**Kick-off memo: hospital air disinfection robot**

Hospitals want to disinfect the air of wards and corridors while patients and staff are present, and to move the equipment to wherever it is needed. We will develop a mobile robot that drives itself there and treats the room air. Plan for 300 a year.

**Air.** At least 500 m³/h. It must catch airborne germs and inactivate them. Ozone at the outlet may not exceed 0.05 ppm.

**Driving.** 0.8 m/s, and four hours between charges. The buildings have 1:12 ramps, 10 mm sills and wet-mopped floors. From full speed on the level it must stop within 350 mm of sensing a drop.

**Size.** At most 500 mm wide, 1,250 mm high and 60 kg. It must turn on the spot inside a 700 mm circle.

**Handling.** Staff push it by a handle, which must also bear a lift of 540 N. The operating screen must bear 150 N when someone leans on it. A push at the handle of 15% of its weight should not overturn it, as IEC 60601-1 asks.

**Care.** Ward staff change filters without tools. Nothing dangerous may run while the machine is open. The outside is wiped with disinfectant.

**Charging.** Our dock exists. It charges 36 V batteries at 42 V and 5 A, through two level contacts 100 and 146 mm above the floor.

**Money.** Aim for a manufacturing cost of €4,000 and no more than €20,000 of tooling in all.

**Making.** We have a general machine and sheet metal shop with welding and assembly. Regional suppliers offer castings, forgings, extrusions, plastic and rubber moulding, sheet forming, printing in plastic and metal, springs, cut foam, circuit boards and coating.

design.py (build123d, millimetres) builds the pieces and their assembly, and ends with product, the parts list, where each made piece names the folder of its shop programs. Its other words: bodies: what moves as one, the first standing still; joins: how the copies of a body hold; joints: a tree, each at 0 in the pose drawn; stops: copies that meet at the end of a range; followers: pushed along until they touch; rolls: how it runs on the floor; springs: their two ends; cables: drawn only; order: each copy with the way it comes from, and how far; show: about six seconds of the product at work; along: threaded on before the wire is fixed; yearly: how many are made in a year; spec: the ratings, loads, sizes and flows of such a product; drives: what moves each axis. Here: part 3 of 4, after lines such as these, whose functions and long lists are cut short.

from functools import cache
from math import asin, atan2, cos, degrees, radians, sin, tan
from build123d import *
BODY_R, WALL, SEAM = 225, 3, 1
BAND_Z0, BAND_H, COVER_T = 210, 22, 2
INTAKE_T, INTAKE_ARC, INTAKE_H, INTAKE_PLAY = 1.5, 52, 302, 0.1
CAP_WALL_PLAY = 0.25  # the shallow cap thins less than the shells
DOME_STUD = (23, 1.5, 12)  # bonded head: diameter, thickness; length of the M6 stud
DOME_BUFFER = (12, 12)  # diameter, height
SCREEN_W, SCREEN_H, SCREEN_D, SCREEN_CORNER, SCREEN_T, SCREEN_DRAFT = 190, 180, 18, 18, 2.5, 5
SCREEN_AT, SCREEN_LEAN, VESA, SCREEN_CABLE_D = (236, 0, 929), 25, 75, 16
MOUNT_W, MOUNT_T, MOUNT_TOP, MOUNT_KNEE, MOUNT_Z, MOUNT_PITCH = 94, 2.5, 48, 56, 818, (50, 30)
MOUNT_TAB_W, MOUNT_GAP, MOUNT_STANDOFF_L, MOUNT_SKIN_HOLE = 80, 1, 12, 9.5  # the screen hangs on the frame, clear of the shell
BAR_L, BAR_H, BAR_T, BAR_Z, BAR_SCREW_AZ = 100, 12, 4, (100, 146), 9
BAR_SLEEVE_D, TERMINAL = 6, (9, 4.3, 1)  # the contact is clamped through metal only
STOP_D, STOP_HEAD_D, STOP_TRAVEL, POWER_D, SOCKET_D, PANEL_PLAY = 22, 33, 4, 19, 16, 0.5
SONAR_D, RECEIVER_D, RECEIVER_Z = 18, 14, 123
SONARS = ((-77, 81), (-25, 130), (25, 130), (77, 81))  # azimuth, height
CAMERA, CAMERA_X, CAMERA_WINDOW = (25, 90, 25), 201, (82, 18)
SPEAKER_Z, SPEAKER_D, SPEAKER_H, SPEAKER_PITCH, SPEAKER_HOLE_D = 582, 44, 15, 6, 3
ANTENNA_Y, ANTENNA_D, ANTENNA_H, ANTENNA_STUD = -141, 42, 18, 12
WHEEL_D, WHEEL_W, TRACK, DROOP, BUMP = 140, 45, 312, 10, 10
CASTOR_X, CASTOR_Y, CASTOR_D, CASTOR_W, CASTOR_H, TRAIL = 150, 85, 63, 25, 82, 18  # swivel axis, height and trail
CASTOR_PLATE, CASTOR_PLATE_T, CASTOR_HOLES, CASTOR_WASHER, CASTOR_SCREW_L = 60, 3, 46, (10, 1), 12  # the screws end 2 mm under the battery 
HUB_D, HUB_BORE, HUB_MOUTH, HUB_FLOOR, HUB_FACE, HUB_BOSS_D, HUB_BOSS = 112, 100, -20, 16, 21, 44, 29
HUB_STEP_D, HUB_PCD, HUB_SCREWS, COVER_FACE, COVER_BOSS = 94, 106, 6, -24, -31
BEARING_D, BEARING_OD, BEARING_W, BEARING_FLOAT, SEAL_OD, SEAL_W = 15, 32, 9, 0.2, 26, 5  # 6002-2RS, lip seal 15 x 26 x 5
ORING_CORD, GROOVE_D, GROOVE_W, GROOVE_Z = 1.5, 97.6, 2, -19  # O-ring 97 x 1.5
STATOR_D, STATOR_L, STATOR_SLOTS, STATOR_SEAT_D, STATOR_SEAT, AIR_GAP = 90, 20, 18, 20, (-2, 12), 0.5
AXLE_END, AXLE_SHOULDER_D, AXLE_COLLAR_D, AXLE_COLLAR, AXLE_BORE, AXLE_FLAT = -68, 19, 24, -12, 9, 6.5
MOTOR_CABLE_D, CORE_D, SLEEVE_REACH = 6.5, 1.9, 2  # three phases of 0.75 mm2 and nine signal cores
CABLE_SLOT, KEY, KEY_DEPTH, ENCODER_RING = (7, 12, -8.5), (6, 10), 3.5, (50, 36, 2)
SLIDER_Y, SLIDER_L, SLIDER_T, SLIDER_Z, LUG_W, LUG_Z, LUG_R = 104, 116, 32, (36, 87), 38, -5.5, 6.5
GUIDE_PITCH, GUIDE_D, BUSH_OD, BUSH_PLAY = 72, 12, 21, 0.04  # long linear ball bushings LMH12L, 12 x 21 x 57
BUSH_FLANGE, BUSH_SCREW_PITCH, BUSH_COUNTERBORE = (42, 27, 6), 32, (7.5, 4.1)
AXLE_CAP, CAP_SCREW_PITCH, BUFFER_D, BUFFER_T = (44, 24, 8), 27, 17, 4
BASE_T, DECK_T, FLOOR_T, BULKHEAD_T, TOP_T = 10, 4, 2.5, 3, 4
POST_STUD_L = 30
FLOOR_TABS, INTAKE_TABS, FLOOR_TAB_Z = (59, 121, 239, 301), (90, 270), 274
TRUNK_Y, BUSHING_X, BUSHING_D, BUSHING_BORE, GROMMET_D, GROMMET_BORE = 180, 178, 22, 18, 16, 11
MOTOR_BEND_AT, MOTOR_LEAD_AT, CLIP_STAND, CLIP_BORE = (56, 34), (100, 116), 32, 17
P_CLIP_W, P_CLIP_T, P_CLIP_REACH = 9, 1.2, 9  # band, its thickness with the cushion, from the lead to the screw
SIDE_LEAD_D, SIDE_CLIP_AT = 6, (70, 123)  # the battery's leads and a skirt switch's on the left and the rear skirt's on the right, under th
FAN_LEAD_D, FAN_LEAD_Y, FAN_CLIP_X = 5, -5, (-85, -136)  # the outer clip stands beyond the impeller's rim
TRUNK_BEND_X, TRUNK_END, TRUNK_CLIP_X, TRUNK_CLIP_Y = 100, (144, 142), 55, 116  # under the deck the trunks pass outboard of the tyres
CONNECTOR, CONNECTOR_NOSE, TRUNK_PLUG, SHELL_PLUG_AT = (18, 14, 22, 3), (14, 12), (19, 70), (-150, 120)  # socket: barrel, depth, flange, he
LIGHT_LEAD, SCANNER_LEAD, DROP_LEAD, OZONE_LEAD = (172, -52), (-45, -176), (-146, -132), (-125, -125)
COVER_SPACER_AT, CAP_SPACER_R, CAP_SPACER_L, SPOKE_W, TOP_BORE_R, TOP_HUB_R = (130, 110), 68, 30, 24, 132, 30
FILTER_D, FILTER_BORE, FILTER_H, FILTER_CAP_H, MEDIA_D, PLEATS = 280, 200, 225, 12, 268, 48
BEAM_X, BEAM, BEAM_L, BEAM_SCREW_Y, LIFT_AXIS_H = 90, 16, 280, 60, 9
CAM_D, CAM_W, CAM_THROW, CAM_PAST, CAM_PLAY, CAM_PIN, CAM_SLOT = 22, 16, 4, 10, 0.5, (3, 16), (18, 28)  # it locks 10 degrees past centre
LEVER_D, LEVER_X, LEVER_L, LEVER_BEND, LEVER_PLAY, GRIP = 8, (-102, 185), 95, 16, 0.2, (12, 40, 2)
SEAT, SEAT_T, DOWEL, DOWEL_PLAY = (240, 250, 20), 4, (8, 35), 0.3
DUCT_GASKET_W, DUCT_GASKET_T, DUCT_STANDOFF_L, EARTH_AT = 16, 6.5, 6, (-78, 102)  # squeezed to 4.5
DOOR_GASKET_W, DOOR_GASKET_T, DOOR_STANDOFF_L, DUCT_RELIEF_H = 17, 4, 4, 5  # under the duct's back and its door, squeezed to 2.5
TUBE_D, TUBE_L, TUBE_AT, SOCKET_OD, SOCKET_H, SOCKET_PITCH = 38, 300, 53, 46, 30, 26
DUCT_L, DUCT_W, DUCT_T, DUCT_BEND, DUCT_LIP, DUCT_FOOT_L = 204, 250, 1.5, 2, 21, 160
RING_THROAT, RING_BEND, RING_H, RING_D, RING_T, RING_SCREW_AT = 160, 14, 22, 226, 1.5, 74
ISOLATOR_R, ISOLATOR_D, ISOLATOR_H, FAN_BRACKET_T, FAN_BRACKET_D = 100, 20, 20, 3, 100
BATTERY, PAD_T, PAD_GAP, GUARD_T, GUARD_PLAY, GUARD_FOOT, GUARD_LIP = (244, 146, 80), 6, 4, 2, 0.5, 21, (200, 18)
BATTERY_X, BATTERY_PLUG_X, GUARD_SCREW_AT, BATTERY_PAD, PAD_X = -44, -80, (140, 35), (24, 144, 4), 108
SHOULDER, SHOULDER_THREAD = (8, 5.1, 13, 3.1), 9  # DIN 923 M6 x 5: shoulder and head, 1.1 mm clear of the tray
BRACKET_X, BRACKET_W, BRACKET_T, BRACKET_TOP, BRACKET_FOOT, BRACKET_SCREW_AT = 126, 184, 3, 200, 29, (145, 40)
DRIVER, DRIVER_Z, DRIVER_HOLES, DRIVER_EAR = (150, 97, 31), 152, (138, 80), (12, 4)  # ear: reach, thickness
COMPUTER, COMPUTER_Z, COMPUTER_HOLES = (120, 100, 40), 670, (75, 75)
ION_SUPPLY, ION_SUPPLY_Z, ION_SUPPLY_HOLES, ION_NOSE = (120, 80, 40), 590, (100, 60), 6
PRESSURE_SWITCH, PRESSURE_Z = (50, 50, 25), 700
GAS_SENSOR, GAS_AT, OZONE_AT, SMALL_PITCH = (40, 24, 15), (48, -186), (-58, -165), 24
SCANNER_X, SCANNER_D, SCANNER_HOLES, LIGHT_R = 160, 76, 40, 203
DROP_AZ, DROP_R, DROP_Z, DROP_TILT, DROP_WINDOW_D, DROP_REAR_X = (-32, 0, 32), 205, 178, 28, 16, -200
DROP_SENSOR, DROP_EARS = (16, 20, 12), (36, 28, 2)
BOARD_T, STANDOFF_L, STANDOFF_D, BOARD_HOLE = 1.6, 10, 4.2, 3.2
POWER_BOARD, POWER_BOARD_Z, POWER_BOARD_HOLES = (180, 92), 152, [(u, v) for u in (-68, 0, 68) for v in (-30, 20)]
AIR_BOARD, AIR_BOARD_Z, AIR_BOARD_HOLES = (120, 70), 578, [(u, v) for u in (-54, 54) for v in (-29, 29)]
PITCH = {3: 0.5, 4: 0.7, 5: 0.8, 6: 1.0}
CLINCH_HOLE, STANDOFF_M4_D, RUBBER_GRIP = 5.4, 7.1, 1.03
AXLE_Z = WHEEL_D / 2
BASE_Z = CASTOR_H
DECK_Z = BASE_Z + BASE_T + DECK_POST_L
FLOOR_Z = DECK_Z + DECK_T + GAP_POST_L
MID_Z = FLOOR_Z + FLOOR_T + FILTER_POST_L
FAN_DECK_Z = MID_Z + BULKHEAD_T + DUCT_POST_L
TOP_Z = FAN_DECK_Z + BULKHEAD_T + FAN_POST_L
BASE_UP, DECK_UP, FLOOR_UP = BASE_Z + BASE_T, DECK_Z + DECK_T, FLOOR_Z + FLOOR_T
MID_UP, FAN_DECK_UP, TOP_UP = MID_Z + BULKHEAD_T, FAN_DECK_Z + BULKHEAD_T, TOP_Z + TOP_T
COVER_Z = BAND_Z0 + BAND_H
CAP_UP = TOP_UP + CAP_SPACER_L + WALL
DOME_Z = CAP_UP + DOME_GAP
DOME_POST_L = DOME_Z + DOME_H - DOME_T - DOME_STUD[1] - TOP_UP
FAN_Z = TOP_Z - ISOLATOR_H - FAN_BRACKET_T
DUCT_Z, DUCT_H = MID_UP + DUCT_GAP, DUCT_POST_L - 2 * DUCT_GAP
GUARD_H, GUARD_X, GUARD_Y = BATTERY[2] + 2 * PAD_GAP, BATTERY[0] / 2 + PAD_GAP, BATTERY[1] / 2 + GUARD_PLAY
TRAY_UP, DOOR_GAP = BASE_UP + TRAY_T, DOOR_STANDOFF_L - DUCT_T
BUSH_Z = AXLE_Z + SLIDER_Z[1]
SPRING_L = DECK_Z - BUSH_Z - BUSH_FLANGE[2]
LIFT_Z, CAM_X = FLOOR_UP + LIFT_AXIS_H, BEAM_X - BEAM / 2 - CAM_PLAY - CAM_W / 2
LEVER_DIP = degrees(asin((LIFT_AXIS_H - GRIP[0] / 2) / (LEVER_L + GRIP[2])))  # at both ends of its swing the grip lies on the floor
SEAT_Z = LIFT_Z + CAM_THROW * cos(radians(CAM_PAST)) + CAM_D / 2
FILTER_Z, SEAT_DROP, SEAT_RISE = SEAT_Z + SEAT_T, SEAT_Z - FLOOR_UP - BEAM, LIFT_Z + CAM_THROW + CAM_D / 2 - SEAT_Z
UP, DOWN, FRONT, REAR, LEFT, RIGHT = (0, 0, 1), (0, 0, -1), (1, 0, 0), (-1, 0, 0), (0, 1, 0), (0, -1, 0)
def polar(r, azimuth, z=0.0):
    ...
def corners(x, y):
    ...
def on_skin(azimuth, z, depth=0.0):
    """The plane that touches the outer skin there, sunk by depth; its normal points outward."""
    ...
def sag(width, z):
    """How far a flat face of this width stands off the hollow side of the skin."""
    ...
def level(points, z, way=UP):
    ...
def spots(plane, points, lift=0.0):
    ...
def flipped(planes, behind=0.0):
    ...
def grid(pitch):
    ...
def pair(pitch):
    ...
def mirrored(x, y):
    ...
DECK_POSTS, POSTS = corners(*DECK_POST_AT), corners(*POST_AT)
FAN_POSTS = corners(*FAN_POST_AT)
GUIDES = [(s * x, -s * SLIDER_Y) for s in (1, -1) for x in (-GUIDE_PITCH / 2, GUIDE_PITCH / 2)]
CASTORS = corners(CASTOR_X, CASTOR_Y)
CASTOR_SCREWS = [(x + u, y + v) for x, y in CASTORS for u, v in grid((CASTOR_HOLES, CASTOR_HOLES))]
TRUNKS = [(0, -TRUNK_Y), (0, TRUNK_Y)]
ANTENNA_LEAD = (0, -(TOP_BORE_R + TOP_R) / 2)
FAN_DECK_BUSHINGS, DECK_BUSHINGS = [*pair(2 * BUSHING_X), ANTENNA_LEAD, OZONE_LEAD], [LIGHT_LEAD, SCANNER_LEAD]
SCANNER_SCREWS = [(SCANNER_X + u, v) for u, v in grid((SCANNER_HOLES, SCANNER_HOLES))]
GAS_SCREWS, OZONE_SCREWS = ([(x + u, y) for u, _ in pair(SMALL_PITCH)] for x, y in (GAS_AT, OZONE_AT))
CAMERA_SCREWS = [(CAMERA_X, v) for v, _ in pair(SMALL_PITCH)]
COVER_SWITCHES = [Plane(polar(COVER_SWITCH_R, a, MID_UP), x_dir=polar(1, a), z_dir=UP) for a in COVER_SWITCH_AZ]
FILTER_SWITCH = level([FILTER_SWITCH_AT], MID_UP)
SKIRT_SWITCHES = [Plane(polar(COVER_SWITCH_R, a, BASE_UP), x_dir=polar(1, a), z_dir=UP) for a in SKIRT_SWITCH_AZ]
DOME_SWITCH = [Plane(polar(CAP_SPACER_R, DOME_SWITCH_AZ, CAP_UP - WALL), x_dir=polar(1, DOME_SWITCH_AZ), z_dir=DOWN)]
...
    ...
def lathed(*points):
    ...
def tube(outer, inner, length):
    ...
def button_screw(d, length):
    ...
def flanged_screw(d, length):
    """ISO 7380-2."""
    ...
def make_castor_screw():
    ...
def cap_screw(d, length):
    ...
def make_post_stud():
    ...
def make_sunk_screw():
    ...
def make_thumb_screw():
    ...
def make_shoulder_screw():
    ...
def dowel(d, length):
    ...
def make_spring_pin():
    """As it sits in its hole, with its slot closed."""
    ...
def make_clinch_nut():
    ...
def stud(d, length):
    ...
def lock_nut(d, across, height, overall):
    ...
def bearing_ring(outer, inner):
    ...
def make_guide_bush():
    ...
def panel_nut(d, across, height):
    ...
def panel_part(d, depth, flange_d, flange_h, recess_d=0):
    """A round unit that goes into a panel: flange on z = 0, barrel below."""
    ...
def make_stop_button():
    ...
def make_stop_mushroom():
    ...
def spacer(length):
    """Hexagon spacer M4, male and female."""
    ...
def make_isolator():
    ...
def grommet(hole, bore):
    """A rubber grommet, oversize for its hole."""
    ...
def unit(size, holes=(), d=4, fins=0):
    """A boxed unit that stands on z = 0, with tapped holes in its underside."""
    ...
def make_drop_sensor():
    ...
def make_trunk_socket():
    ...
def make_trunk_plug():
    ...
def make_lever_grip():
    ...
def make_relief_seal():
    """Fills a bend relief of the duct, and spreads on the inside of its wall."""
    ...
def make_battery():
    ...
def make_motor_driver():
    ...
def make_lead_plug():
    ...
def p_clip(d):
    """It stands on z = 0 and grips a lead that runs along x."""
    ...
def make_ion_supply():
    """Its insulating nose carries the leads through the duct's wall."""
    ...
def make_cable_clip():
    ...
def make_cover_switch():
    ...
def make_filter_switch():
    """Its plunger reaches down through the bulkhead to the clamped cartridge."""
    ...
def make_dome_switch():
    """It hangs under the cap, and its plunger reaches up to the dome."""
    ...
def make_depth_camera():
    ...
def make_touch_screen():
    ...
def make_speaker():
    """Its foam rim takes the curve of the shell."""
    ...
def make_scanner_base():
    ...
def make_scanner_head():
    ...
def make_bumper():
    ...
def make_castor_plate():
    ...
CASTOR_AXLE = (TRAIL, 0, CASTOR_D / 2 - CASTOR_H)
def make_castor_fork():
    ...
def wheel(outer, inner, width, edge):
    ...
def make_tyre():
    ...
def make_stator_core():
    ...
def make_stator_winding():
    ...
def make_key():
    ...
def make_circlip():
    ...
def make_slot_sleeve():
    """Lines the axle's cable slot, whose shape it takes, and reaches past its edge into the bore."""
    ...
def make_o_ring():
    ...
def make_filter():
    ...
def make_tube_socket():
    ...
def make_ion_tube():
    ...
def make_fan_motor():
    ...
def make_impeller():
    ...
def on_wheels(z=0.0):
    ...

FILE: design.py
def inside(face, nut_across):
    """Seat of a panel nut on the hollow side of the skin."""
    return flipped([face], WALL + sag(nut_across, face.origin.Z) + 0.03)


HOME, BAR_SAG = [Plane.XY], sag(TERMINAL[0], BAR_Z[0])
SLIDERS = [Plane((0, -s * SLIDER_Y, AXLE_Z), x_dir=(s, 0, 0), z_dir=UP) for s in (1, -1)]
FORKS = level(CASTORS, CASTOR_H)
STOP_NUT, POWER_NUT, SOCKET_NUT, ANTENNA_NUT = (STOP_D, 27, 5), (POWER_D, 22, 3), (SOCKET_D, 19, 3), (ANTENNA_STUD, 15, 3)
TRUNK_NUT, TRUNK_SOCKETS = (CONNECTOR[0], 22, 3), level(TRUNKS, DECK_UP) + level([SHELL_PLUG_AT], MID_UP)
TRUNK_CLIPS = level(mirrored(TRUNK_CLIP_X, TRUNK_Y), DECK_Z, DOWN) + [Plane((x, y, DECK_Z), x_dir=LEFT, z_dir=DOWN) for x, y in mirrored(TRUNK_END[0], TRUNK_CLIP_Y)]
MOTOR_BENDS = mirrored(*MOTOR_BEND_AT)
MOTOR_CLIPS = [Plane((Vector(*a, BASE_Z) + Vector(*b, BASE_Z)) / 2, x_dir=Vector(b) - Vector(a), z_dir=DOWN) for a, b in zip(MOTOR_BENDS, MOTOR_LEADS)]
DRIVER_PLUGS, BATTERY_PLUG = [Plane(BRACKET_REAR.location * p.location) for p in DRIVER_SOCKETS], Plane(BATTERY_FACE.location * BATTERY_SOCKET.location)
LEVER = Plane((0, 0, LIFT_Z), x_dir=FRONT, z_dir=Vector(UP).rotate(Axis.X, -LEVER_DIP))
CAM_UP, CAM_ACROSS = (Vector(way).rotate(Axis.X, -CAM_PAST) for way in (UP, LEFT))
CAM_SEATS = [Vector(x, 0, LIFT_Z) for x in (-CAM_X, CAM_X)]
PLACES = {
    "Base plate": HOME, "Deck": HOME, "Filter floor": HOME, "Middle bulkhead": HOME, "Fan deck": HOME, "Top plate": HOME,
    "Front shell": HOME, "Rear shell": HOME, "Front skirt": HOME, "Rear skirt": HOME, "Top cap": HOME, "Screen mount": HOME,
    "Board bracket": HOME, "Duct": HOME, "Duct back": HOME, "Bumper": HOME, "Filter door": HOME, "Battery tray": HOME,
    "Light band": [Plane.XY.rotated((0, 0, a)) for a in (0, 180)],
    "Intake panel": [Plane.XY.rotated((0, 0, a)) for a in INTAKE_TABS],
    "Rear vent": [Plane.XY.rotated((0, 0, 180))],
    "Charging bar": [Plane((0, 0, z), x_dir=REAR, z_dir=UP) for z in BAR_Z],
    "Chassis cover": level([(0, 0)], COVER_Z),
    "Dome": level([(0, 0)], DOME_Z), "Dome post": level([(0, 0)], TOP_UP), "Handle": level([(0, 0)], TOP_UP),
    "Screen housing": [SCREEN_FACE], "Touch screen": [SCREEN_FACE.offset(SCREEN_T)],
    "Deck post": level(DECK_POSTS, BASE_UP), "Gap post": level(POSTS, DECK_UP), "Filter upright": level(POSTS, FLOOR_UP),
    "Duct upright": level(POSTS, MID_UP), "Fan post": level(FAN_POSTS, FAN_DECK_UP),
    "Post stud, thread lock": [p for z in (FLOOR_Z + FLOOR_T / 2, MID_Z + BULKHEAD_T / 2) for p in level(POSTS, z + POST_STUD_L / 2)] + level(POSTS, DECK_Z + (DECK_T - POST_STUD_L) / 2, DOWN),
    "Base screw, thread lock": level(DECK_POSTS, BASE_Z, DOWN), "Deck screw, thread lock": level(DECK_POSTS, DECK_UP),
    "Guide screw, thread lock": level(GUIDES, BASE_Z, DOWN) + level(GUIDES, DECK_UP),
    "Tower nut": level(POSTS, DECK_Z, DOWN),
    "Upright screw, thread lock": level(POSTS, FAN_DECK_UP), "Head screw, thread lock": level(FAN_POSTS, FAN_DECK_Z, DOWN),
    "Top plate screw, thread lock": level(FAN_POSTS, TOP_UP) + level([(0, 0)], TOP_Z, DOWN),
    "Handle screw, thread lock": level(HANDLE_SCREWS, TOP_Z, DOWN), "Dome stud": level([(0, 0)], TOP_UP + DOME_POST_L),
    # wheel units: right first, then left
    "Axle": on_wheels(), "Hub": on_wheels(), "Hub cover": on_wheels(), "Tyre": on_wheels(), "Stator key": on_wheels(),
    "Stator circlip": on_wheels(STATOR_SEAT[1] + 0.05), "Slot sleeve": on_wheels(), "Axle grommet": flipped(on_wheels(AXLE_END)),
    "Stator core": on_wheels(), "Stator winding": on_wheels(), "Magnet rotor": on_wheels(-STATOR_L / 2 - 1),
    "Encoder board": on_wheels(AXLE_COLLAR - BOARD_T), "Encoder ring": on_wheels(RING_SEAT),
    "Bearing inner ring": [p.offset(z) for p in WHEEL_FACES for z in (HUB_FLOOR, -HUB_FLOOR - BEARING_W)],
    "Bearing outer ring": [p.offset(z) for p in WHEEL_FACES for z in (HUB_FLOOR, -HUB_FLOOR - BEARING_W)],
    "Lip seal": on_wheels(COVER_BOSS), "Hub O-ring": on_wheels(GROOVE_Z + GROOVE_W / 2),
    "Hub screw, thread lock": [s for p in WHEEL_FACES for s in flipped(spots(p, HUB_HOLES, COVER_FACE))],
    "Slider": SLIDERS, "Axle cap": [p.offset(-AXLE_FLAT - AXLE_CAP[2]) for p in SLIDERS],
    "Axle cap screw, thread lock": [s for p in SLIDERS for s in flipped(spots(p, pair(CAP_SCREW_PITCH), -AXLE_FLAT - AXLE_CAP[2]))],
    "Guide bush": level(GUIDES, BUSH_Z),
    "Bush screw, thread lock": [s for p in SLIDERS for s in spots(p, BUSH_SCREWS, SLIDER_Z[1] + BUSH_FLANGE[2] - BUSH_COUNTERBORE[1])],
    "Guide post": level(GUIDES, BASE_UP), "Suspension spring": level(GUIDES, DECK_Z - SPRING_L),
    "Lower buffer": level(GUIDES, BASE_UP), "Upper buffer": level(GUIDES, DECK_Z - SPRING_L + BUMP),
    "Castor plate": FORKS, "Castor fork": FORKS,
    "Castor wheel": [Plane(p.from_local_coords(CASTOR_AXLE), x_dir=FRONT, z_dir=LEFT) for p in FORKS],
    "Castor screw, thread lock": level(CASTOR_SCREWS, BASE_Z - CASTOR_PLATE_T, DOWN),
    # electrics in the base
    "Battery": [BATTERY_FACE], "Battery guard": level([(BATTERY_X, 0)], 0), "Battery plug": [BATTERY_PLUG],
    "Battery pad": [Plane((BATTERY_X + x, 0, z), x_dir=FRONT, z_dir=way) for z, way in ((TRAY_UP, UP), (TRAY_UP + GUARD_H, DOWN)) for x in (-PAD_X, PAD_X)]
    + [Plane((BATTERY_X + s * GUARD_X, 0, TRAY_UP + GUARD_H / 2), x_dir=UP, z_dir=(-s, 0, 0)) for s in (1, -1)],
    "Guard screw, thread lock": level(GUARD_SCREWS, BASE_UP, DOWN),
    "Tray shoulder screw, thread lock": level(TRAY_HOOKS, BASE_UP), "Tray thumb screw, nylon patch": level(TRAY_SCREWS, TRAY_UP),
    "Bracket nut": level(BRACKET_SCREWS, BASE_UP + BRACKET_T), "Bracket screw, thread lock": level(BRACKET_SCREWS, BASE_Z, DOWN),
    "Cable clip": MOTOR_CLIPS + TRUNK_CLIPS, "Side lead clip": SIDE_CLIPS, "Fan lead clip": FAN_CLIPS,
    "Clip nut": level(SIDE_CLIP_SCREWS, DECK_UP) + level(FAN_CLIP_SCREWS, FAN_Z, DOWN),
    "Clip screw, thread lock": [s for p in SIDE_CLIPS + FAN_CLIPS for s in spots(p, [(0, P_CLIP_REACH)], 2 * P_CLIP_T)],
    "Trunk socket": TRUNK_SOCKETS, "Trunk plug": [p.offset(CONNECTOR[3]) for p in TRUNK_SOCKETS],
    "Trunk socket nut": level(TRUNKS, DECK_Z, DOWN) + level([SHELL_PLUG_AT], MID_Z, DOWN),
    "Motor driver": [BRACKET_REAR], "Driver plug": DRIVER_PLUGS,
    "Driver stud": spots(BRACKET_REAR, grid(DRIVER_HOLES), -BRACKET_T), "Driver nut": spots(BRACKET_REAR, grid(DRIVER_HOLES), DRIVER_EAR[1]),

    "Power board": [POWER_BOARD_FACE], "Power board standoff": spots(BRACKET_FRONT, POWER_BOARD_HOLES, -BRACKET_T),
    "Power board screw": spots(POWER_BOARD_FACE, POWER_BOARD_HOLES, BOARD_T),
    "Drop sensor": [Plane(p.origin, x_dir=p.y_dir, z_dir=p.z_dir) for p in DROP_FACES] + level([(DROP_REAR_X, 0)], BASE_Z, DOWN),
    "Drop sensor screw, thread lock": [p.offset(DROP_EARS[2]) for p in DROP_SCREWS + level(DROP_REAR_SCREWS, BASE_Z, DOWN)],
    "Laser scanner base": level([(SCANNER_X, 0)], DECK_UP), "Laser scanner head": level([(SCANNER_X, 0)], DECK_UP),
    "Scanner screw": level(SCANNER_SCREWS, DECK_Z, DOWN), "LED light ring": level([(0, 0)], DECK_UP),
    "Cover spacer": level(corners(*COVER_SPACER_AT), DECK_UP), "Cover screw, nylon patch": level(corners(*COVER_SPACER_AT), COVER_Z + COVER_T),
    "Cable bushing": level(TRUNKS, MID_UP), "Motor lead grommet": level(MOTOR_LEADS, BASE_Z, DOWN),
    "Cable grommet": level(FAN_DECK_BUSHINGS, FAN_DECK_UP) + level([ANTENNA_LEAD], TOP_UP) + level(DECK_BUSHINGS, DECK_UP) + level([DROP_LEAD], BASE_UP),
    "Screen grommet": [on_skin(0, SCREEN_CABLE_Z)],
    "Ultrasonic sensor": [on_skin(*s) for s in SONARS], "Docking receiver": [on_skin(180, RECEIVER_Z)],
    "Bar sleeve": flipped(BAR_SCREWS, BAR_SAG), "Bar terminal": flipped(BAR_SCREWS, BAR_SAG + WALL), "Bar screw": flipped(BAR_SCREWS, BAR_SAG + WALL + TERMINAL[2]),
    "Deck nut": flipped(DECK_FACES, DECK_T), "Bulkhead nut": flipped(MID_FACES, BULKHEAD_T),
    "Floor nut": flipped(FLOOR_FACES + INTAKE_FACES, FLOOR_T), "Guard nut": level(GUARD_SCREWS, TRAY_UP + GUARD_T),
    "Fan deck nut": level(RING_SCREWS, FAN_DECK_Z, DOWN), "Mount standoff": spots(MOUNT_FACE, MOUNT_SCREWS, -BULKHEAD_T),
    "Top plate nut": flipped(TOP_FACES, TOP_T), "Duct standoff": level(DUCT_SCREWS, DUCT_Z + DUCT_T, DOWN),
    # air unit
    "HEPA filter": level([(0, 0)], FILTER_Z), "Prefilter": level([(0, 0)], FILTER_Z + FILTER_CAP_H),
    "Filter gasket": level([(0, 0)], FILTER_Z + FILTER_H), "Duct gasket": level([(0, 0)], MID_UP) + level([(0, 0)], FAN_DECK_Z - DUCT_GASKET_T),
    "Back gasket": BACK_GASKETS, "Back standoff": [p.offset(-DUCT_T - DOOR_STANDOFF_L) for p in BACK_SCREWS], "Back screw": BACK_SCREWS,
    "Duct door": [DOOR_SEAT.offset(DOOR_GAP)], "Door gasket": [DOOR_SEAT.offset((DOOR_GAP - DOOR_GASKET_T) / 2)], "Door standoff": spots(DOOR_SEAT, DOOR_HOLES, -DUCT_T),
    "Relief seal": [Plane((x, y, DUCT_Z), x_dir=(y, 0, 0), z_dir=UP) for x, y in corners((DUCT_FOOT_L + DUCT_T) / 2, (DUCT_W + DUCT_T) / 2)],
    "Earth stud": level([EARTH_AT], MID_Z), "Earth terminal": level([EARTH_AT], MID_UP), "Earth nut": level([EARTH_AT], MID_UP + TERMINAL[2]),
    "Filter seat": level([(0, 0)], SEAT_Z), "Seat dowel": level(DOWELS, FLOOR_UP),
    "Lift beam": level(pair(2 * BEAM_X), FLOOR_UP), "Beam screw, thread lock": level(BEAM_SCREWS, FLOOR_Z, DOWN),
    "Lift lever": [LEVER], "Lever grip": [Plane(LEVER.from_local_coords((LEVER_X[1], LEVER_L)), x_dir=FRONT, z_dir=LEVER.y_dir)],
    "Lift cam": [Plane(p + CAM_UP * CAM_THROW, x_dir=CAM_ACROSS, z_dir=FRONT).offset(-CAM_W / 2) for p in CAM_SEATS],
    "Cam pin": [Plane(p, x_dir=FRONT, z_dir=CAM_ACROSS).offset(-CAM_PIN[1] / 2) for p in CAM_SEATS],
    "Door thumb screw, nylon patch": [on_skin(*s) for s in HATCH_HOLES],
    "Gas sensor": level([GAS_AT], FLOOR_UP), "Ozone sensor": level([OZONE_AT], FAN_DECK_UP),
    "Gas sensor screw": level(GAS_SCREWS, FLOOR_Z, DOWN) + level(OZONE_SCREWS, FAN_DECK_Z, DOWN),
    "Tube socket": level(TUBES, MID_UP), "Socket screw": level(SOCKET_SCREWS, MID_Z, DOWN), "Ion tube": level(TUBES, MID_UP + SOCKET_H),
    "Depth camera": level([(CAMERA_X, 0)], MID_UP), "Cover switch": COVER_SWITCHES, "Filter switch": FILTER_SWITCH,
    "Sensor screw": level(CAMERA_SCREWS + COVER_SWITCH_SCREWS, MID_Z, DOWN),
    "Skirt switch": SKIRT_SWITCHES, "Skirt switch screw": level(SKIRT_SWITCH_SCREWS, BASE_Z, DOWN),
    "Dome switch": DOME_SWITCH, "Dome switch screw": level(DOME_SWITCH_SCREWS, CAP_UP + CAP_WALL_PLAY),
    "Duct screw": level(DUCT_SCREWS, MID_Z, DOWN), "Door screw": spots(DOOR_SEAT, DOOR_HOLES, DOOR_GAP + DUCT_T),
    "Computer": [DUCT_FRONT], "Ion supply": [DUCT_LEFT], "Pressure switch": [DUCT_RIGHT],
    "Speaker": [on_skin(0, SPEAKER_Z, WALL)],
    "Unit screw": flipped(spots(DUCT_FRONT, grid(COMPUTER_HOLES)) + spots(DUCT_LEFT, grid(ION_SUPPLY_HOLES)), DUCT_T),
    "Pressure switch screw": flipped(spots(DUCT_RIGHT, pair(SMALL_PITCH)), DUCT_T),
    "Air board": [AIR_BOARD_FACE], "Air board standoff": spots(AIR_BOARD_SEAT, AIR_BOARD_HOLES, -DUCT_T),
    "Air board screw": spots(AIR_BOARD_FACE, AIR_BOARD_HOLES, BOARD_T),
    "Inlet ring": level([(0, 0)], FAN_DECK_UP), "Ring screw": level(RING_SCREWS, FAN_DECK_UP + RING_T),
    "Fan motor": level([(0, 0)], FAN_Z), "Fan impeller": level([(0, 0)], FAN_Z), "Fan bracket": level([(0, 0)], FAN_Z),
    "Fan screw, thread lock": level(FAN_SCREWS, FAN_Z + FAN_BRACKET_T),
    "Fan isolator": level(ISOLATORS, TOP_Z), "Isolator screw, thread lock": level(ISOLATORS, FAN_Z, DOWN) + level(ISOLATORS, TOP_UP),
    # top and skin fittings
    "Dome buffer": level([tuple(polar(CAP_SPACER_R, a - 45))[:2] for a in DIAGONALS], CAP_UP),
    "Cap spacer": level(CAP_SPACERS, TOP_UP), "Cap screw, nylon patch": level(CAP_SPACERS, CAP_UP + CAP_WALL_PLAY),
    "Antenna": [ANTENNA_FACE.offset(CAP_WALL_PLAY)], "Antenna nut": flipped([ANTENNA_FACE], WALL + 0.04),
    "Skirt screw, nylon patch": SKIRT_SCREWS, "Shell screw, nylon patch": SHELL_SCREWS,
    "Intake screw, thread lock": [on_skin(a, FLOOR_TAB_Z, WALL + INTAKE_PLAY) for a in INTAKE_TABS],
    "Mount screw, nylon patch": spots(MOUNT_FOOT, MOUNT_SCREWS, MOUNT_T),
    "Screen screw, nylon patch": flipped(spots(SCREEN_FACE, grid((VESA, VESA))), MOUNT_T),
    "Emergency stop button": [STOP_FACE], "Emergency stop mushroom": [STOP_FACE], "Stop button nut": inside(STOP_FACE, STOP_NUT[1] / cos(radians(30))),
    "Power button": [POWER_FACE], "Power button nut": inside(POWER_FACE, POWER_NUT[1] / cos(radians(30))),
    "Charging socket": [SOCKET_FACE], "Charging socket nut": inside(SOCKET_FACE, SOCKET_NUT[1] / cos(radians(30))),
}


def placed(name, piece):
    return [plane.location * piece for plane in PLACES[name]]


if __name__ == "__main__":
    assembly = Compound(children=[
        *placed("Base plate", make_base_plate()),  # Base plate
        *placed("Deck", make_deck()),  # Deck
        *placed("Filter floor", make_filter_floor()),  # Filter floor
        *placed("Middle bulkhead", make_middle_bulkhead()),  # Middle bulkhead
        *placed("Fan deck", make_fan_deck()),  # Fan deck
        *placed("Top plate", make_top_plate()),  # Top plate
        *placed("Front shell", make_front_shell()),  # Front shell
        *placed("Rear shell", make_rear_shell()),  # Rear shell
        *placed("Filter door", make_filter_door()),  # Filter door
        *placed("Front skirt", make_front_skirt()),  # Front skirt
        *placed("Rear skirt", make_rear_skirt()),  # Rear skirt
        *placed("Light band", make_light_band()),  # Light band
        *placed("Chassis cover", make_chassis_cover()),  # Chassis cover
        *placed("Intake panel", make_intake_panel()),  # Intake panel
        *placed("Rear vent", make_rear_vent()),  # Rear vent
        *placed("Charging bar", make_charging_bar()),  # Charging bar
        *placed("Top cap", make_top_cap()),  # Top cap
        *placed("Dome", make_dome()),  # Dome
        *placed("Handle", make_handle()),  # Handle
        *placed("Screen housing", make_screen_housing()),  # Screen housing
        *placed("Screen mount", make_screen_mount()),  # Screen mount
        *placed("Deck post", make_deck_post()),  # Deck post
        *placed("Gap post", make_gap_post()),  # Gap post
        *placed("Filter upright", make_filter_upright()),  # Filter upright
        *placed("Duct upright", make_duct_upright()),  # Duct upright
        *placed("Fan post", make_fan_post()),  # Fan post
        *placed("Dome post", make_dome_post()),  # Dome post
        *placed("Axle", make_axle()),  # Axle
        *placed("Hub", make_hub()),  # Hub
        *placed("Hub cover", make_hub_cover()),  # Hub cover
        *placed("Slider", make_slider()),  # Slider
        *placed("Axle cap", make_axle_cap()),  # Axle cap
        *placed("Guide post", make_guide_post()),  # Guide post
        *placed("Suspension spring", make_spring()),  # Suspension spring
        *placed("Battery guard", make_battery_guard()),  # Battery guard
        *placed("Battery pad", make_battery_pad()),  # Battery pad
        *placed("Battery tray", make_battery_tray()),  # Battery tray
        *placed("Board bracket", make_board_bracket()),  # Board bracket
        *placed("Power board", make_power_board()),  # Power board
        *placed("Air board", make_air_board()),  # Air board
        *placed("Duct", make_duct()),  # Duct
        *placed("Duct back", make_duct_back()),  # Duct back
        *placed("Duct door", make_duct_door()),  # Duct door
        *placed("Duct gasket", make_duct_gasket()),  # Duct gasket
        *placed("Filter gasket", make_filter_gasket()),  # Filter gasket
        *placed("Door gasket", make_door_gasket()),  # Door gasket
        *placed("Back gasket", make_back_gasket()),  # Back gasket
        *placed("Filter seat", make_filter_seat()),  # Filter seat
        *placed("Lift beam", make_lift_beam()),  # Lift beam
        *placed("Lift cam", make_lift_cam()),  # Lift cam
        *placed("Lift lever", make_lift_lever()),  # Lift lever
        *placed("Inlet ring", make_inlet_ring()),  # Inlet ring
        *placed("Fan bracket", make_fan_bracket()),  # Fan bracket
        *placed("Tyre", make_tyre()),  # Tyre
        *placed("Stator core", make_stator_core()),  # Stator core
        *placed("Stator winding", make_stator_winding()),  # Stator winding
        *placed("Stator key", make_key()),  # Stator key
        *placed("Magnet rotor", tube(HUB_BORE - 0.06, STATOR_D + 2 * AIR_GAP, STATOR_L + 2)),  # Magnet rotor
        *placed("Encoder board", tube(52, AXLE_SHOULDER_D + 0.1, BOARD_T)),  # Encoder board
        *placed("Encoder ring", tube(*ENCODER_RING)),  # Encoder ring
        *placed("Bearing inner ring", bearing_ring(20.4, BEARING_D)),  # Bearing inner ring
        *placed("Bearing outer ring", bearing_ring(BEARING_OD, 20.5)),  # Bearing outer ring
        *placed("Lip seal", tube(SEAL_OD, BEARING_D, SEAL_W)),  # Lip seal
        *placed("Hub O-ring", make_o_ring()),  # Hub O-ring
        *placed("Guide bush", make_guide_bush()),  # Guide bush
        *placed("Lower buffer", tube(BUFFER_D, GUIDE_D / RUBBER_GRIP, BUFFER_T)),  # Lower buffer
        *placed("Upper buffer", tube(BUFFER_D, GUIDE_D / RUBBER_GRIP, SPRING_L - BUMP)),  # Upper buffer
        *placed("Castor plate", make_castor_plate()),  # Castor plate
        *placed("Castor fork", make_castor_fork()),  # Castor fork
        *placed("Castor wheel", wheel(CASTOR_D, 8, CASTOR_W, 5)),  # Castor wheel
        *placed("Battery", make_battery()),  # Battery
        *placed("Motor driver", make_motor_driver()),  # Motor driver
        *placed("Battery plug", make_lead_plug()),  # Battery plug
        *placed("Driver plug", make_lead_plug()),  # Driver plug
        *placed("Computer", unit(COMPUTER, grid(COMPUTER_HOLES), fins=13)),  # Computer
        *placed("Laser scanner base", make_scanner_base()),  # Laser scanner base
        *placed("Laser scanner head", make_scanner_head()),  # Laser scanner head
        *placed("Depth camera", make_depth_camera()),  # Depth camera
        *placed("Drop sensor", make_drop_sensor()),  # Drop sensor
        *placed("Ultrasonic sensor", panel_part(SONAR_D * RUBBER_GRIP, 16, SONAR_D + 3, 1.5, 14)),  # Ultrasonic sensor
        *placed("Docking receiver", panel_part(RECEIVER_D * RUBBER_GRIP, 14, RECEIVER_D + 3, 1.5)),  # Docking receiver
        *placed("Bumper", make_bumper()),  # Bumper
        *placed("LED light ring", tube(2 * LIGHT_R + 6, 2 * LIGHT_R - 6, 8)),  # LED light ring
        *placed("Touch screen", make_touch_screen()),  # Touch screen
        *placed("Speaker", make_speaker()),  # Speaker
        *placed("Antenna", lathed((0, -14), (ANTENNA_STUD, -14), (ANTENNA_STUD, 0), (ANTENNA_D, 0), (ANTENNA_D - 2, ANTENNA_H - 3), (ANTENNA_D - 8, ANTENNA_H), (0, ANTENNA_H))),  # Antenna
        *placed("Emergency stop button", make_stop_button()),  # Emergency stop button
        *placed("Emergency stop mushroom", make_stop_mushroom()),  # Emergency stop mushroom
        *placed("Power button", panel_part(POWER_D, 32, POWER_D + 3, 2, 15)),  # Power button
        *placed("Charging socket", panel_part(SOCKET_D, 18, SOCKET_D + 4, 3, 12)),  # Charging socket
        *placed("HEPA filter", make_filter()),  # HEPA filter
        *placed("Prefilter", tube(MEDIA_D + 4, MEDIA_D, FILTER_H - 2 * FILTER_CAP_H)),  # Prefilter
        *placed("Tube socket", make_tube_socket()),  # Tube socket
        *placed("Ion tube", make_ion_tube()),  # Ion tube
        *placed("Ion supply", make_ion_supply()),  # Ion supply
        *placed("Fan motor", make_fan_motor()),  # Fan motor
        *placed("Fan impeller", make_impeller()),  # Fan impeller
        *placed("Fan isolator", make_isolator()),  # Fan isolator
        *placed("Gas sensor", unit(GAS_SENSOR, pair(SMALL_PITCH), 3)),  # Gas sensor
        *placed("Ozone sensor", unit(GAS_SENSOR, pair(SMALL_PITCH), 3)),  # Ozone sensor
        *placed("Pressure switch", unit(PRESSURE_SWITCH, pair(SMALL_PITCH), 3)),  # Pressure switch
        *placed("Cover switch", make_cover_switch()),  # Cover switch
        *placed("Filter switch", make_filter_switch()),  # Filter switch
        *placed("Skirt switch", make_cover_switch()),  # Skirt switch
        *placed("Dome switch", make_dome_switch()),  # Dome switch
        *placed("Cable bushing", grommet(BUSHING_D, BUSHING_BORE)),  # Cable bushing
        *placed("Cable grommet", grommet(GROMMET_D, GROMMET_BORE)),  # Cable grommet
        *placed("Axle grommet", grommet(AXLE_BORE, MOTOR_CABLE_D)),  # Axle grommet
        *placed("Motor lead grommet", grommet(BUSHING_D, MOTOR_CABLE_D)),  # Motor lead grommet
        *placed("Slot sleeve", make_slot_sleeve()),  # Slot sleeve
        *placed("Stator circlip", make_circlip()),  # Stator circlip
        *placed("Cable clip", make_cable_clip()),  # Cable clip
        *placed("Side lead clip", p_clip(SIDE_LEAD_D)),  # Side lead clip
        *placed("Fan lead clip", p_clip(FAN_LEAD_D)),  # Fan lead clip
        *placed("Trunk socket", make_trunk_socket()),  # Trunk socket
        *placed("Trunk plug", make_trunk_plug()),  # Trunk plug
        *placed("Dome buffer", lathed((0, 0), (DOME_BUFFER[0], 0), (DOME_BUFFER[0], DOME_BUFFER[1] - 3), (DOME_BUFFER[0] - 6, DOME_BUFFER[1]), (0, DOME_BUFFER[1]))),  # Dome buffer
        *placed("Screen grommet", grommet(SCREEN_CABLE_D, 6)),  # Screen grommet
        *placed("Cover spacer", spacer(COVER_Z - DECK_UP)),  # Cover spacer
        *placed("Cap spacer", spacer(CAP_SPACER_L)),  # Cap spacer
        *placed("Power board standoff", tube(STANDOFF_D, 3, STANDOFF_L)),  # Power board standoff
        *placed("Air board standoff", tube(STANDOFF_D, 3, STANDOFF_L)),  # Air board standoff
        *placed("Lever grip", make_lever_grip()),  # Lever grip
        *placed("Cam pin", make_spring_pin()),  # Cam pin
        *placed("Seat dowel", dowel(*DOWEL)),  # Seat dowel
        *placed("Relief seal", make_relief_seal()),  # Relief seal
        *placed("Post stud, thread lock", make_post_stud()),  # Post stud, thread lock
        *placed("Earth stud", stud(4, 12)),  # Earth stud
        *placed("Earth terminal", tube(*TERMINAL)),  # Earth terminal
        *placed("Earth nut", lock_nut(4, 7, 3.2, 5)),  # Earth nut
        *placed("Bar sleeve", tube(BAR_SLEEVE_D, TERMINAL[1], WALL)),  # Bar sleeve
        *placed("Bar terminal", tube(*TERMINAL)),  # Bar terminal
        *placed("Mount standoff", tube(STANDOFF_M4_D, 4, MOUNT_STANDOFF_L)),  # Mount standoff
        *placed("Duct standoff", tube(STANDOFF_M4_D, 4, DUCT_STANDOFF_L)),  # Duct standoff
        *placed("Floor nut", make_clinch_nut()),  # Floor nut
        *placed("Guard nut", make_clinch_nut()),  # Guard nut
        *placed("Deck nut", make_clinch_nut()),  # Deck nut
        *placed("Bulkhead nut", make_clinch_nut()),  # Bulkhead nut
        *placed("Fan deck nut", make_clinch_nut()),  # Fan deck nut
        *placed("Top plate nut", make_clinch_nut()),  # Top plate nut
        *placed("Bracket nut", make_clinch_nut()),  # Bracket nut
        *placed("Clip nut", make_clinch_nut()),  # Clip nut
        *placed("Back standoff", tube(STANDOFF_M4_D, 4, DOOR_STANDOFF_L)),  # Back standoff
        *placed("Door standoff", tube(STANDOFF_M4_D, 4, DOOR_STANDOFF_L)),  # Door standoff
        *placed("Trunk socket nut", panel_nut(*TRUNK_NUT)),  # Trunk socket nut
        *placed("Stop button nut", panel_nut(*STOP_NUT)),  # Stop button nut
        *placed("Power button nut", panel_nut(*POWER_NUT)),  # Power button nut
        *placed("Charging socket nut", panel_nut(*SOCKET_NUT)),  # Charging socket nut
        *placed("Antenna nut", panel_nut(*ANTENNA_NUT)),  # Antenna nut
        *placed("Base screw, thread lock", button_screw(6, 20)),  # Base screw, thread lock
        *placed("Guide screw, thread lock", flanged_screw(6, 16)),  # Guide screw, thread lock
        *placed("Deck screw, thread lock", button_screw(6, 16)),  # Deck screw, thread lock
        *placed("Upright screw, thread lock", button_screw(6, 16)),  # Upright screw, thread lock
        *placed("Head screw, thread lock", button_screw(6, 16)),  # Head screw, thread lock
        *placed("Top plate screw, thread lock", button_screw(6, 16)),  # Top plate screw, thread lock
        *placed("Handle screw, thread lock", button_screw(6, 16)),  # Handle screw, thread lock
        *placed("Dome stud", lathed((0, -DOME_STUD[2]), (6, -DOME_STUD[2]), (6, 0), (DOME_STUD[0], 0), DOME_STUD[:2], (0, DOME_STUD[1]))),  # Dome stud
        *placed("Tower nut", lock_nut(6, 10, 5.2, 7)),  # Tower nut
        *placed("Castor screw, thread lock", make_castor_screw()),  # Castor screw, thread lock
        *placed("Guard screw, thread lock", make_sunk_screw()),  # Guard screw, thread lock
        *placed("Tray shoulder screw, thread lock", make_shoulder_screw()),  # Tray shoulder screw, thread lock
        *placed("Tray thumb screw, nylon patch", make_thumb_screw()),  # Tray thumb screw, nylon patch
        *placed("Door thumb screw, nylon patch", make_thumb_screw()),  # Door thumb screw, nylon patch
        *placed("Bush screw, thread lock", cap_screw(4, 10)),  # Bush screw, thread lock
        *placed("Beam screw, thread lock", button_screw(4, 8)),  # Beam screw, thread lock
        *placed("Bracket screw, thread lock", button_screw(4, 16)),  # Bracket screw, thread lock
        *placed("Clip screw, thread lock", button_screw(4, 8)),  # Clip screw, thread lock
        *placed("Drop sensor screw, thread lock", button_screw(3, 6)),  # Drop sensor screw, thread lock
        *placed("Axle cap screw, thread lock", cap_screw(5, 20)),  # Axle cap screw, thread lock
        *placed("Hub screw, thread lock", cap_screw(3, 10)),  # Hub screw, thread lock
        *placed("Skirt screw, nylon patch", flanged_screw(4, 10)),  # Skirt screw, nylon patch
        *placed("Shell screw, nylon patch", flanged_screw(4, 10)),  # Shell screw, nylon patch
        *placed("Mount screw, nylon patch", flanged_screw(4, 10)),  # Mount screw, nylon patch
        *placed("Intake screw, thread lock", button_screw(4, 8)),  # Intake screw, thread lock
        *placed("Screen screw, nylon patch", flanged_screw(4, 10)),  # Screen screw, nylon patch
        *placed("Scanner screw", button_screw(4, 8)),  # Scanner screw
        *placed("Cover screw, nylon patch", flanged_screw(4, 10)),  # Cover screw, nylon patch
        *placed("Cap screw, nylon patch", flanged_screw(4, 10)),  # Cap screw, nylon patch
        *placed("Socket screw", button_screw(4, 8)),  # Socket screw
        *placed("Duct screw", button_screw(4, 8)),  # Duct screw
        *placed("Door screw", button_screw(4, 8)),  # Door screw
        *placed("Back screw", button_screw(4, 8)),  # Back screw
        *placed("Unit screw", button_screw(4, 8)),  # Unit screw
        *placed("Ring screw", button_screw(4, 8)),  # Ring screw
        *placed("Fan screw, thread lock", button_screw(4, 8)),  # Fan screw, thread lock
        *placed("Isolator screw, thread lock", button_screw(4, 8)),  # Isolator screw, thread lock
        *placed("Driver stud", stud(4, 12)),  # Driver stud
        *placed("Driver nut", lock_nut(4, 7, 3.2, 5)),  # Driver nut
        *placed("Bar screw", button_screw(4, 8)),  # Bar screw
        *placed("Power board screw", button_screw(3, 6)),  # Power board screw
        *placed("Air board screw", button_screw(3, 6)),  # Air board screw
        *placed("Gas sensor screw", button_screw(3, 6)),  # Gas sensor screw
        *placed("Sensor screw", button_screw(3, 6)),  # Sensor screw
        *placed("Pressure switch screw", button_screw(3, 6)),  # Pressure switch screw
        *placed("Skirt switch screw", cap_screw(3, 16)),  # Skirt switch screw
        *placed("Dome switch screw", button_screw(3, 8)),  # Dome switch screw
    ])


# ======================================================================== the product
def each(*names):
    return [f"{name}-{k + 1}" for name in names for k in range(len(PLACES[name]))]


def share(side, *names):
    """The copies that belong to the right (0) or left (1) wheel unit."""
    return [c for name in names for c in each(name)[side * len(PLACES[name]) // 2:(side + 1) * len(PLACES[name]) // 2]]


def made(folder, material, finish):
    return {"folder": folder, "material": material, "finish": finish}


def bought(name, finish, grams, material=None, threads=None):
    return {"bought": name, "finish": finish, "grams": grams, **({"material": material} if material else {}), **({"threads": threads} if threads else {})}


def thread(d, z0, z1, male=False, pitch=None, at=((0, 0),)):
    return [{"male": male, "d": d, "pitch": pitch or PITCH[d], "from": [x, y, z0], "to": [x, y, z1]} for x, y in at]


def standard(size, *names, **more):
    return {name: {"bought": size, **more} for name in names}


SHEET_AL, BAR_AL, WHITE, BLACK = "aluminium 5052-H32", "aluminium 6061-T6", "white plastic", "black plastic"
CASTOR = "swivel castor 63 x 25 with plate, polyurethane wheel, ball races, 50 kg"
MOTOR = "frameless brushless outer-rotor hub motor kit 90 x 20, 36 V 120 W, with three Hall sensors"
ENCODER = "magnetic ring encoder kit, 1024 lines"
FAN = "EC fan motor with backward-curved centrifugal impeller 250 mm, 36 V 130 W, 2500 rpm, with PWM input and speed signal"
SCANNER = "2D laser scanner, 10 m, USB 5 V 2 W"
STOP = "emergency stop button 22 mm, two normally closed contacts, latching, twist release"
SMALL_HOLES = [(0, v) for v, _ in pair(SMALL_PITCH)]

PIECES = {
    "Base plate": made("base_plate", "mild steel S235", "black paint"),
    "Deck": made("deck", SHEET_AL, "aluminium"),
    "Filter floor": made("filter_floor", "mild steel S235", "black paint"),
    "Middle bulkhead": made("middle_bulkhead", SHEET_AL, "aluminium"),
    "Fan deck": made("fan_deck", SHEET_AL, "aluminium"),
    "Top plate": made("top_plate", SHEET_AL, "black paint"),
    "Front shell": made("front_shell", "ABS", WHITE),
    "Rear shell": made("rear_shell", "ABS", WHITE),
    "Filter door": made("filter_door", "ABS", WHITE),
    "Front skirt": made("front_skirt", "ABS", WHITE),
    "Rear skirt": made("rear_skirt", "ABS", WHITE),
    "Light band": made("light_band", "acrylic", "#3f8fe0 plastic"),
    "Chassis cover": made("chassis_cover", "ABS", BLACK),
    "Intake panel": made("intake_panel", "steel DC01", "#404044 paint"),
    "Rear vent": made("rear_vent", "ABS", "#cfcdd4 plastic"),
    "Charging bar": made("charging_bar", "brass C260", "#1c1c20 nickel"),
    "Top cap": made("top_cap", "ABS", "#4a4a4c plastic"),
    "Dome": made("dome", "ABS", WHITE),
    "Handle": made("handle", "aluminium A356", "black paint"),
    "Screen housing": made("screen_housing", "ABS", WHITE),
    "Screen mount": made("screen_mount", "mild steel S235", "white paint"),
    "Deck post": made("deck_post", BAR_AL, "aluminium"),
    "Gap post": made("gap_post", BAR_AL, "black paint"),
    "Filter upright": made("filter_upright", BAR_AL, "aluminium"),
    "Duct upright": made("duct_upright", BAR_AL, "aluminium"),
    "Fan post": made("fan_post", BAR_AL, "aluminium"),
    "Dome post": made("dome_post", BAR_AL, "aluminium"),
    "Axle": made("axle", "steel C45", "blackened steel"),
    "Hub": made("hub", BAR_AL, "black anodised"),
    "Hub cover": made("hub_cover", BAR_AL, "black anodised"),
    "Slider": made("slider", BAR_AL, "black anodised"),
    "Axle cap": made("axle_cap", "mild steel S235", "zinc steel"),
    "Guide post": made("guide_post", "hardened shaft steel", "steel"),
    "Suspension spring": made("spring", "spring steel", "steel"),
    "Battery guard": made("battery_guard", "galvanised steel DX51D", "zinc steel"),
    "Battery pad": made("battery_pad", "foam", "black foam"),
    "Battery tray": made("battery_tray", SHEET_AL, "aluminium"),
    "Board bracket": made("board_bracket", SHEET_AL, "aluminium"),

    "Power board": made("power_board", "FR4", "green plastic"),
    "Air board": made("air_board", "FR4", "green plastic"),
    "Duct": made("duct", SHEET_AL, "aluminium"),
    "Duct back": made("duct_back", SHEET_AL, "aluminium"),
    "Duct door": made("duct_door", SHEET_AL, "aluminium"),
    "Duct gasket": made("duct_gasket", "foam", "black foam"),
    "Filter gasket": made("filter_gasket", "foam", "black foam"),
    "Door gasket": made("door_gasket", "foam", "black foam"),
    "Back gasket": made("back_gasket", "foam", "black foam"),
    "Filter seat": made("filter_seat", SHEET_AL, "aluminium"),
    "Lift beam": made("lift_beam", BAR_AL, "aluminium"),
    "Lift cam": made("lift_cam", "acetal (POM)", WHITE),
    "Lift lever": made("lift_lever", "stainless steel 304", "stainless steel"),
    "Inlet ring": made("inlet_ring", "aluminium 1050-H14", "aluminium"),
    "Fan bracket": made("fan_bracket", SHEET_AL, "black paint"),
    "Tyre": bought("solid non-marking stretch-on tyre 140 x 45 with a centre rib, for a 112 mm hub", "black rubber", 280, "rubber"),
    "Stator core": bought(MOTOR, "steel", 560, "steel"),
    "Stator winding": bought(MOTOR, "copper", 260, "copper"),
    "Magnet rotor": bought(MOTOR, "steel", 220, "steel"),
    "Stator key": bought("parallel key DIN 6885 A 6 x 6 x 10", "steel", 2, "steel"),
    "Encoder board": bought(ENCODER, "green plastic", 8),
    "Encoder ring": bought(ENCODER, "dark grey plastic", 7),
    "Lip seal": bought("radial shaft seal 15 x 26 x 5", "black rubber", 4, "rubber NBR"),
    "Guide bush": bought("long linear ball bushing with oval flange LMH12LUU, 12 x 21 x 57", "steel", 100, "steel"),
    "Lower buffer": bought("rubber buffer ring 12 x 17 x 4", "black rubber", 1, "rubber NR"),
    "Upper buffer": bought("rubber tube buffer 12 x 17 x 30, 90 Shore A", "black rubber", 4.5, "rubber NBR"),
    "Lever grip": bought("push-on rubber grip cap 8 x 12 x 40", "#1f6fd0 rubber", 3, "rubber EPDM"),
    "Relief seal": bought("neutral-cure silicone sealant", "light grey rubber", 0.2, "silicone"),
    "Castor plate": bought(CASTOR, "blackened steel", 100, "steel"),
    "Castor fork": bought(CASTOR, "blackened steel", 130, "steel"),
    "Castor wheel": bought(CASTOR, BLACK, 90),
    "Battery": bought("lithium-ion battery pack 36 V 25 Ah with protection board (BMS) and thermistor", "#1f6fd0 plastic", 5800),
    "Motor driver": bought("two-channel hub motor servo driver, 24 to 48 V, 15 A a channel, RS485, a normally closed quick-stop input and an isolated standstill output", "black paint", 450, "aluminium"),
    "Battery plug": bought("keyed battery plug, two poles 30 A", "yellow plastic", 7),
    "Driver plug": bought("keyed latching plug of the motor driver, power poles 15 A, in four codings", BLACK, 6),
    "Computer": bought("passively cooled navigation computer 12 V 15 W with inertial unit, Wi-Fi and RS485", "dark grey paint", 700, "aluminium", thread(4, 0, 8, at=grid(COMPUTER_HOLES))),
    "Laser scanner base": bought(SCANNER, BLACK, 130, None, thread(4, 0, 8, at=grid((SCANNER_HOLES, SCANNER_HOLES)))),
    "Laser scanner head": bought(SCANNER, BLACK, 60),
    "Depth camera": bought("stereo depth camera, USB 5 V 2 W", BLACK, 75, None, thread(3, 0, 8, at=SMALL_HOLES)),
    "Drop sensor": bought("infrared time-of-flight distance sensor, 0.03 to 1 m, analogue output, 5 V", BLACK, 6),
    "Ultrasonic sensor": bought("ultrasonic sensor 18 mm in a rubber sleeve, 12 V, RS485", BLACK, 12, "rubber EPDM"),  # only the sleeve is rubber
    "Docking receiver": bought("infrared docking receiver 14 mm in a rubber sleeve, 5 V", BLACK, 5, "rubber EPDM"),  # only the sleeve is rubber
    "Bumper": bought("self-adhesive safety edge switch 18 x 8 with 8k2 end resistor", "white rubber", 75, "rubber EPDM"),
    "LED light ring": bought("self-adhesive side-emitting LED strip, blue, 12 V 6 W", "#8fc4ff plastic", 70, "silicone"),
    "Touch screen": bought("8 inch open-frame touch screen, USB-C 5 V 4 W, VESA 75", BLACK, 480, None, thread(4, 0, 8, at=grid((VESA, VESA)))),
    "Speaker": bought("speaker 44 mm, 4 ohm 3 W, with adhesive foam rim", BLACK, 30),
    "Antenna": bought("Wi-Fi puck antenna, M12 stud", BLACK, 45, None, thread(ANTENNA_STUD, 0, -14, True, 1)),
    "Emergency stop button": bought(STOP, "light grey plastic", 30, None, thread(STOP_D, 0, -16, True, 1)),
    "Emergency stop mushroom": bought(STOP, "#d8202c plastic", 8),
    "Power button": bought("latching power switch 19 mm, 48 V 5 A", "stainless steel", 20, None, thread(POWER_D, 0, -16, True, 1)),
    "Charging socket": bought("charging socket 16 mm, two poles, 48 V 7 A", BLACK, 15, None, thread(SOCKET_D, 0, -12, True, 1)),
    "HEPA filter": bought("HEPA H13 and carbon filter cartridge 280 x 200 x 225 with pull tab", WHITE, 1550),
    "Prefilter": bought("nylon mesh prefilter sleeve with hook-and-loop seam", "black fabric", 40, "fabric"),
    "Tube socket": bought("ion tube socket with earth clip, 3 kV", WHITE, 60, None, thread(4, 0, 8, at=pair(SOCKET_PITCH)) + thread(10, SOCKET_H, SOCKET_H - 14, pitch=1.5)),
    "Ion tube": bought("plasma ion tube 38 x 300, glass with stainless mesh, 2.8 kV 5 W", "stainless steel", 220, None, thread(10, 0, -12, True, 1.5)),
    "Ion supply": bought("potted high-voltage supply, 36 V in, 2.8 kV 25 W", BLACK, 750, None, thread(4, 0, 8, at=grid(ION_SUPPLY_HOLES))),
    "Fan motor": bought(FAN, "aluminium", 1100, "aluminium", thread(4, 0, -8, at=FAN_SCREWS)),
    "Fan impeller": bought(FAN, BLACK, 900, "PA6-GF30"),
    "Fan isolator": bought("rubber isolator 20 x 20, M4 female both ends", "black rubber", 14, "rubber EPDM", thread(4, 0, -7) + thread(4, -ISOLATOR_H, 7 - ISOLATOR_H)),
    "Gas sensor": bought("VOC and formaldehyde gas sensor module, 5 V", "dark grey plastic", 15, None, thread(3, 0, 8, at=pair(SMALL_PITCH))),
    "Ozone sensor": bought("electrochemical ozone sensor module, 0.01 ppm, analogue output, 5 V", "dark grey plastic", 15, None, thread(3, 0, 8, at=pair(SMALL_PITCH))),
    "Pressure switch": bought("filter pressure switch 50 to 500 Pa", "light grey plastic", 60, None, thread(3, 0, 8, at=pair(SMALL_PITCH))),
    "Cover switch": bought("plunger interlock switch, normally open, 4 mm overtravel", BLACK, 10, None, thread(3, 0, 8, at=SMALL_HOLES)),
    "Filter switch": bought("plunger interlock switch, plunger in its base, normally open, 4 mm overtravel", BLACK, 10, None, thread(3, 0, 8, at=SMALL_HOLES)),
    "Skirt switch": bought("plunger interlock switch, normally open, 4 mm overtravel", BLACK, 10, None, thread(3, 0, 8, at=SMALL_HOLES)),
    "Dome switch": bought("plunger interlock switch, 14 mm plunger in its base, normally open, 4 mm overtravel", BLACK, 10, None, thread(3, 0, 8, at=SMALL_HOLES)),
    "Motor lead grommet": bought("slit cable grommet 22 x 6.5", "black rubber", 4, "rubber EPDM"),
    **{name: bought(f"cushioned steel P-clip DIN 3016, {d} x {P_CLIP_W}", "zinc steel", 3, "steel") for name, d in (("Side lead clip", SIDE_LEAD_D), ("Fan lead clip", FAN_LEAD_D))},
    "Cable bushing": bought("push-in cable grommet 22 x 18", "black rubber", 2, "rubber EPDM"),
    "Cable grommet": bought("push-in cable grommet 16 x 11", "black rubber", 2, "rubber EPDM"),
    "Screen grommet": bought("slit cable grommet 16 x 6", "white rubber", 2, "rubber EPDM"),
    "Axle grommet": bought("push-in cable grommet 9 x 6.5", "black rubber", 0.4, "rubber EPDM"),
    "Slot sleeve": bought("silicone cable sleeve 10 x 0.5, 10 long", "white rubber", 0.2, "silicone"),
    "Stator circlip": bought("circlip DIN 471 19 x 1.2", "blackened steel", 1.8, "spring steel"),
    "Cable clip": bought("self-adhesive stand-off cable clip, 17 mm", WHITE, 2, "PA6"),
    "Trunk socket": bought("keyed panel socket M18, 12 poles 8 A, in three codings", BLACK, 15, None, thread(CONNECTOR[0], 0, -10, True, 1)),
    "Trunk plug": bought("keyed push-in cable plug, 12 poles 8 A, in three codings", BLACK, 25),
    "Dome buffer": bought("self-adhesive rubber buffer 12 x 12", "black rubber", 2, "rubber EPDM"),
    "Bar sleeve": bought("brass spacer sleeve 4.3 x 6 x 3", "brass", 0.4, "brass C360"),
    **{name: bought("ring terminal M4, tinned brass", "brass", 0.4, "brass C260") for name in ("Bar terminal", "Earth terminal")},
    **{f"{name} screw, nylon patch": bought("flanged button head screw ISO 7380-2 M4 x 10 with nylon locking patch", finish, 2, "steel", thread(4, 0, -10, True))
       for finish, names in (("white paint", ("Skirt", "Shell", "Mount", "Screen")), ("blackened steel", ("Cover", "Cap"))) for name in names},
    **{f"{name} thumb screw, nylon patch": bought("flat knurled thumb screw DIN 653 M4 x 10 with nylon locking patch", finish, 6, "steel", thread(4, 0, -10, True))
       for name, finish in (("Door", "white paint"), ("Tray", "zinc steel"))},
    "Tray shoulder screw, thread lock": bought("shoulder screw DIN 923 M6 x 5", "steel", 7, "steel", thread(6, 0, -SHOULDER_THREAD, True)),
    "Guide screw, thread lock": bought("flanged button head screw ISO 7380-2 M6 x 16", "blackened steel", 5.5, "steel", thread(6, 0, -16, True)),
    "Castor screw, thread lock": bought("button head screw ISO 7380 M5 x 12 with captive washer", "zinc steel", 3, "steel", thread(5, 0, CASTOR_WASHER[1] - CASTOR_SCREW_L, True)),
    "Cam pin": bought("slotted spring pin ISO 8752 3 x 16", "blackened steel", 0.5, "spring steel"),
    "Dome stud": bought("bonding stud M6 x 12 with a round head 23", "stainless steel", 7, "stainless steel 304", thread(6, 0, -DOME_STUD[2], True)),
    "Cover spacer": bought("hexagon spacer M4 x 25, male and female", "steel", 9, "steel", thread(4, 0, -6, True) + thread(4, COVER_Z - DECK_UP, COVER_Z - DECK_UP - 10)),
    "Cap spacer": bought("hexagon spacer M4 x 30, male and female", "blackened steel", 11, "steel", thread(4, 0, -6, True) + thread(4, CAP_SPACER_L, CAP_SPACER_L - 10)),
    **{name: bought(f"panel nut M{d} x 1", "steel", round(d * h / 16), "steel", thread(d, 0, h, pitch=1))
       for name, (d, _, h) in {"Trunk socket nut": TRUNK_NUT, "Stop button nut": STOP_NUT, "Power button nut": POWER_NUT, "Charging socket nut": SOCKET_NUT, "Antenna nut": ANTENNA_NUT}.items()},
    **standard("BEARING 6002", "Bearing inner ring", "Bearing outer ring"),
    **standard("ORING 97x1.5", "Hub O-ring"),
    **standard("STANDOFF M3x10", "Power board standoff", "Air board standoff"),
    **standard("STANDOFF M4x12", "Mount standoff"),
    **standard("STANDOFF M4x6", "Duct standoff"),
    **standard("STANDOFF M4x4", "Door standoff", "Back standoff"),
    **standard("STUD M4x12", "Driver stud", "Earth stud"),
    **standard("ISO10511 M4", "Driver nut", "Earth nut"),
    **standard("ISO7040 M6", "Tower nut"),
    **standard("ISO2338 8x35", "Seat dowel"),
    **standard("ISO4026 M6x30", "Post stud, thread lock"),
    **standard("CLINCH M4", "Guard nut", "Deck nut", "Floor nut", "Bulkhead nut", "Fan deck nut", "Top plate nut", "Bracket nut", "Clip nut"),
    **standard("ISO7380 M6x20", "Base screw, thread lock"),
    **standard("ISO7380 M4x16", "Bracket screw, thread lock"),
    **standard("ISO7380 M6x16", "Deck screw, thread lock", "Upright screw, thread lock",
               "Head screw, thread lock", "Top plate screw, thread lock", "Handle screw, thread lock"),
    **standard("ISO4762 M5x20", "Axle cap screw, thread lock"),
    **standard("ISO4762 M4x10", "Bush screw, thread lock"),
    **standard("ISO10642 M4x8", "Guard screw, thread lock"),
    **standard("ISO4762 M3x10", "Hub screw, thread lock"),
    **standard("ISO4762 M3x16", "Skirt switch screw"),
    **standard("ISO7380 M3x8", "Dome switch screw"),
    **standard("ISO7380 M4x8", "Intake screw, thread lock", finish="blackened steel"),
    **standard("ISO7380 M4x8", "Bar screw", "Scanner screw", "Socket screw", "Duct screw", "Door screw", "Unit screw", "Ring screw", "Fan screw, thread lock", "Isolator screw, thread lock",
               "Beam screw, thread lock", "Back screw", "Clip screw, thread lock"),
    **standard("ISO7380 M3x6", "Power board screw", "Air board screw", "Gas sensor screw", "Sensor screw", "Pressure switch screw",
               "Drop sensor screw, thread lock"),
}

SIDES = ("right", "left")
CASTOR_NAMES = ("front left", "rear left", "rear right", "front right")
BODIES = {"frame": ["Base plate-1"], "impeller": each("Fan impeller"), "stop mushroom": each("Emergency stop mushroom"),
          "filter lever": each("Lift lever", "Lever grip", "Lift cam", "Cam pin"), "filter seat": each("Filter seat", "HEPA filter", "Prefilter", "Filter gasket")}
LEVER_SWING = 180 + 2 * LEVER_DIP
JOINTS = [{"name": "fan", "type": "hinge", "on": "frame", "moves": "impeller", "at": [0, 0, FAN_Z - 30], "axis": UP},
          {"name": "stop button", "type": "slide", "on": "frame", "moves": "stop mushroom", "at": STOP_FACE.origin, "axis": -STOP_FACE.z_dir,
           "range": [0, STOP_TRAVEL], "holds_by": each("Emergency stop button", "Emergency stop mushroom")},  # it latches in, and a twist frees it
          {"name": "filter lever", "type": "hinge", "on": "frame", "moves": "filter lever", "at": LEVER.origin, "axis": FRONT, "range": [0, LEVER_SWING]},
          {"name": "filter seat", "type": "slide", "on": "frame", "moves": "filter seat", "at": [-BEAM_X, 0, SEAT_Z], "axis": UP,
           "range": [-SEAT_DROP, SEAT_RISE]}]  # lowered, the gasket passes 5 mm under the bulkhead
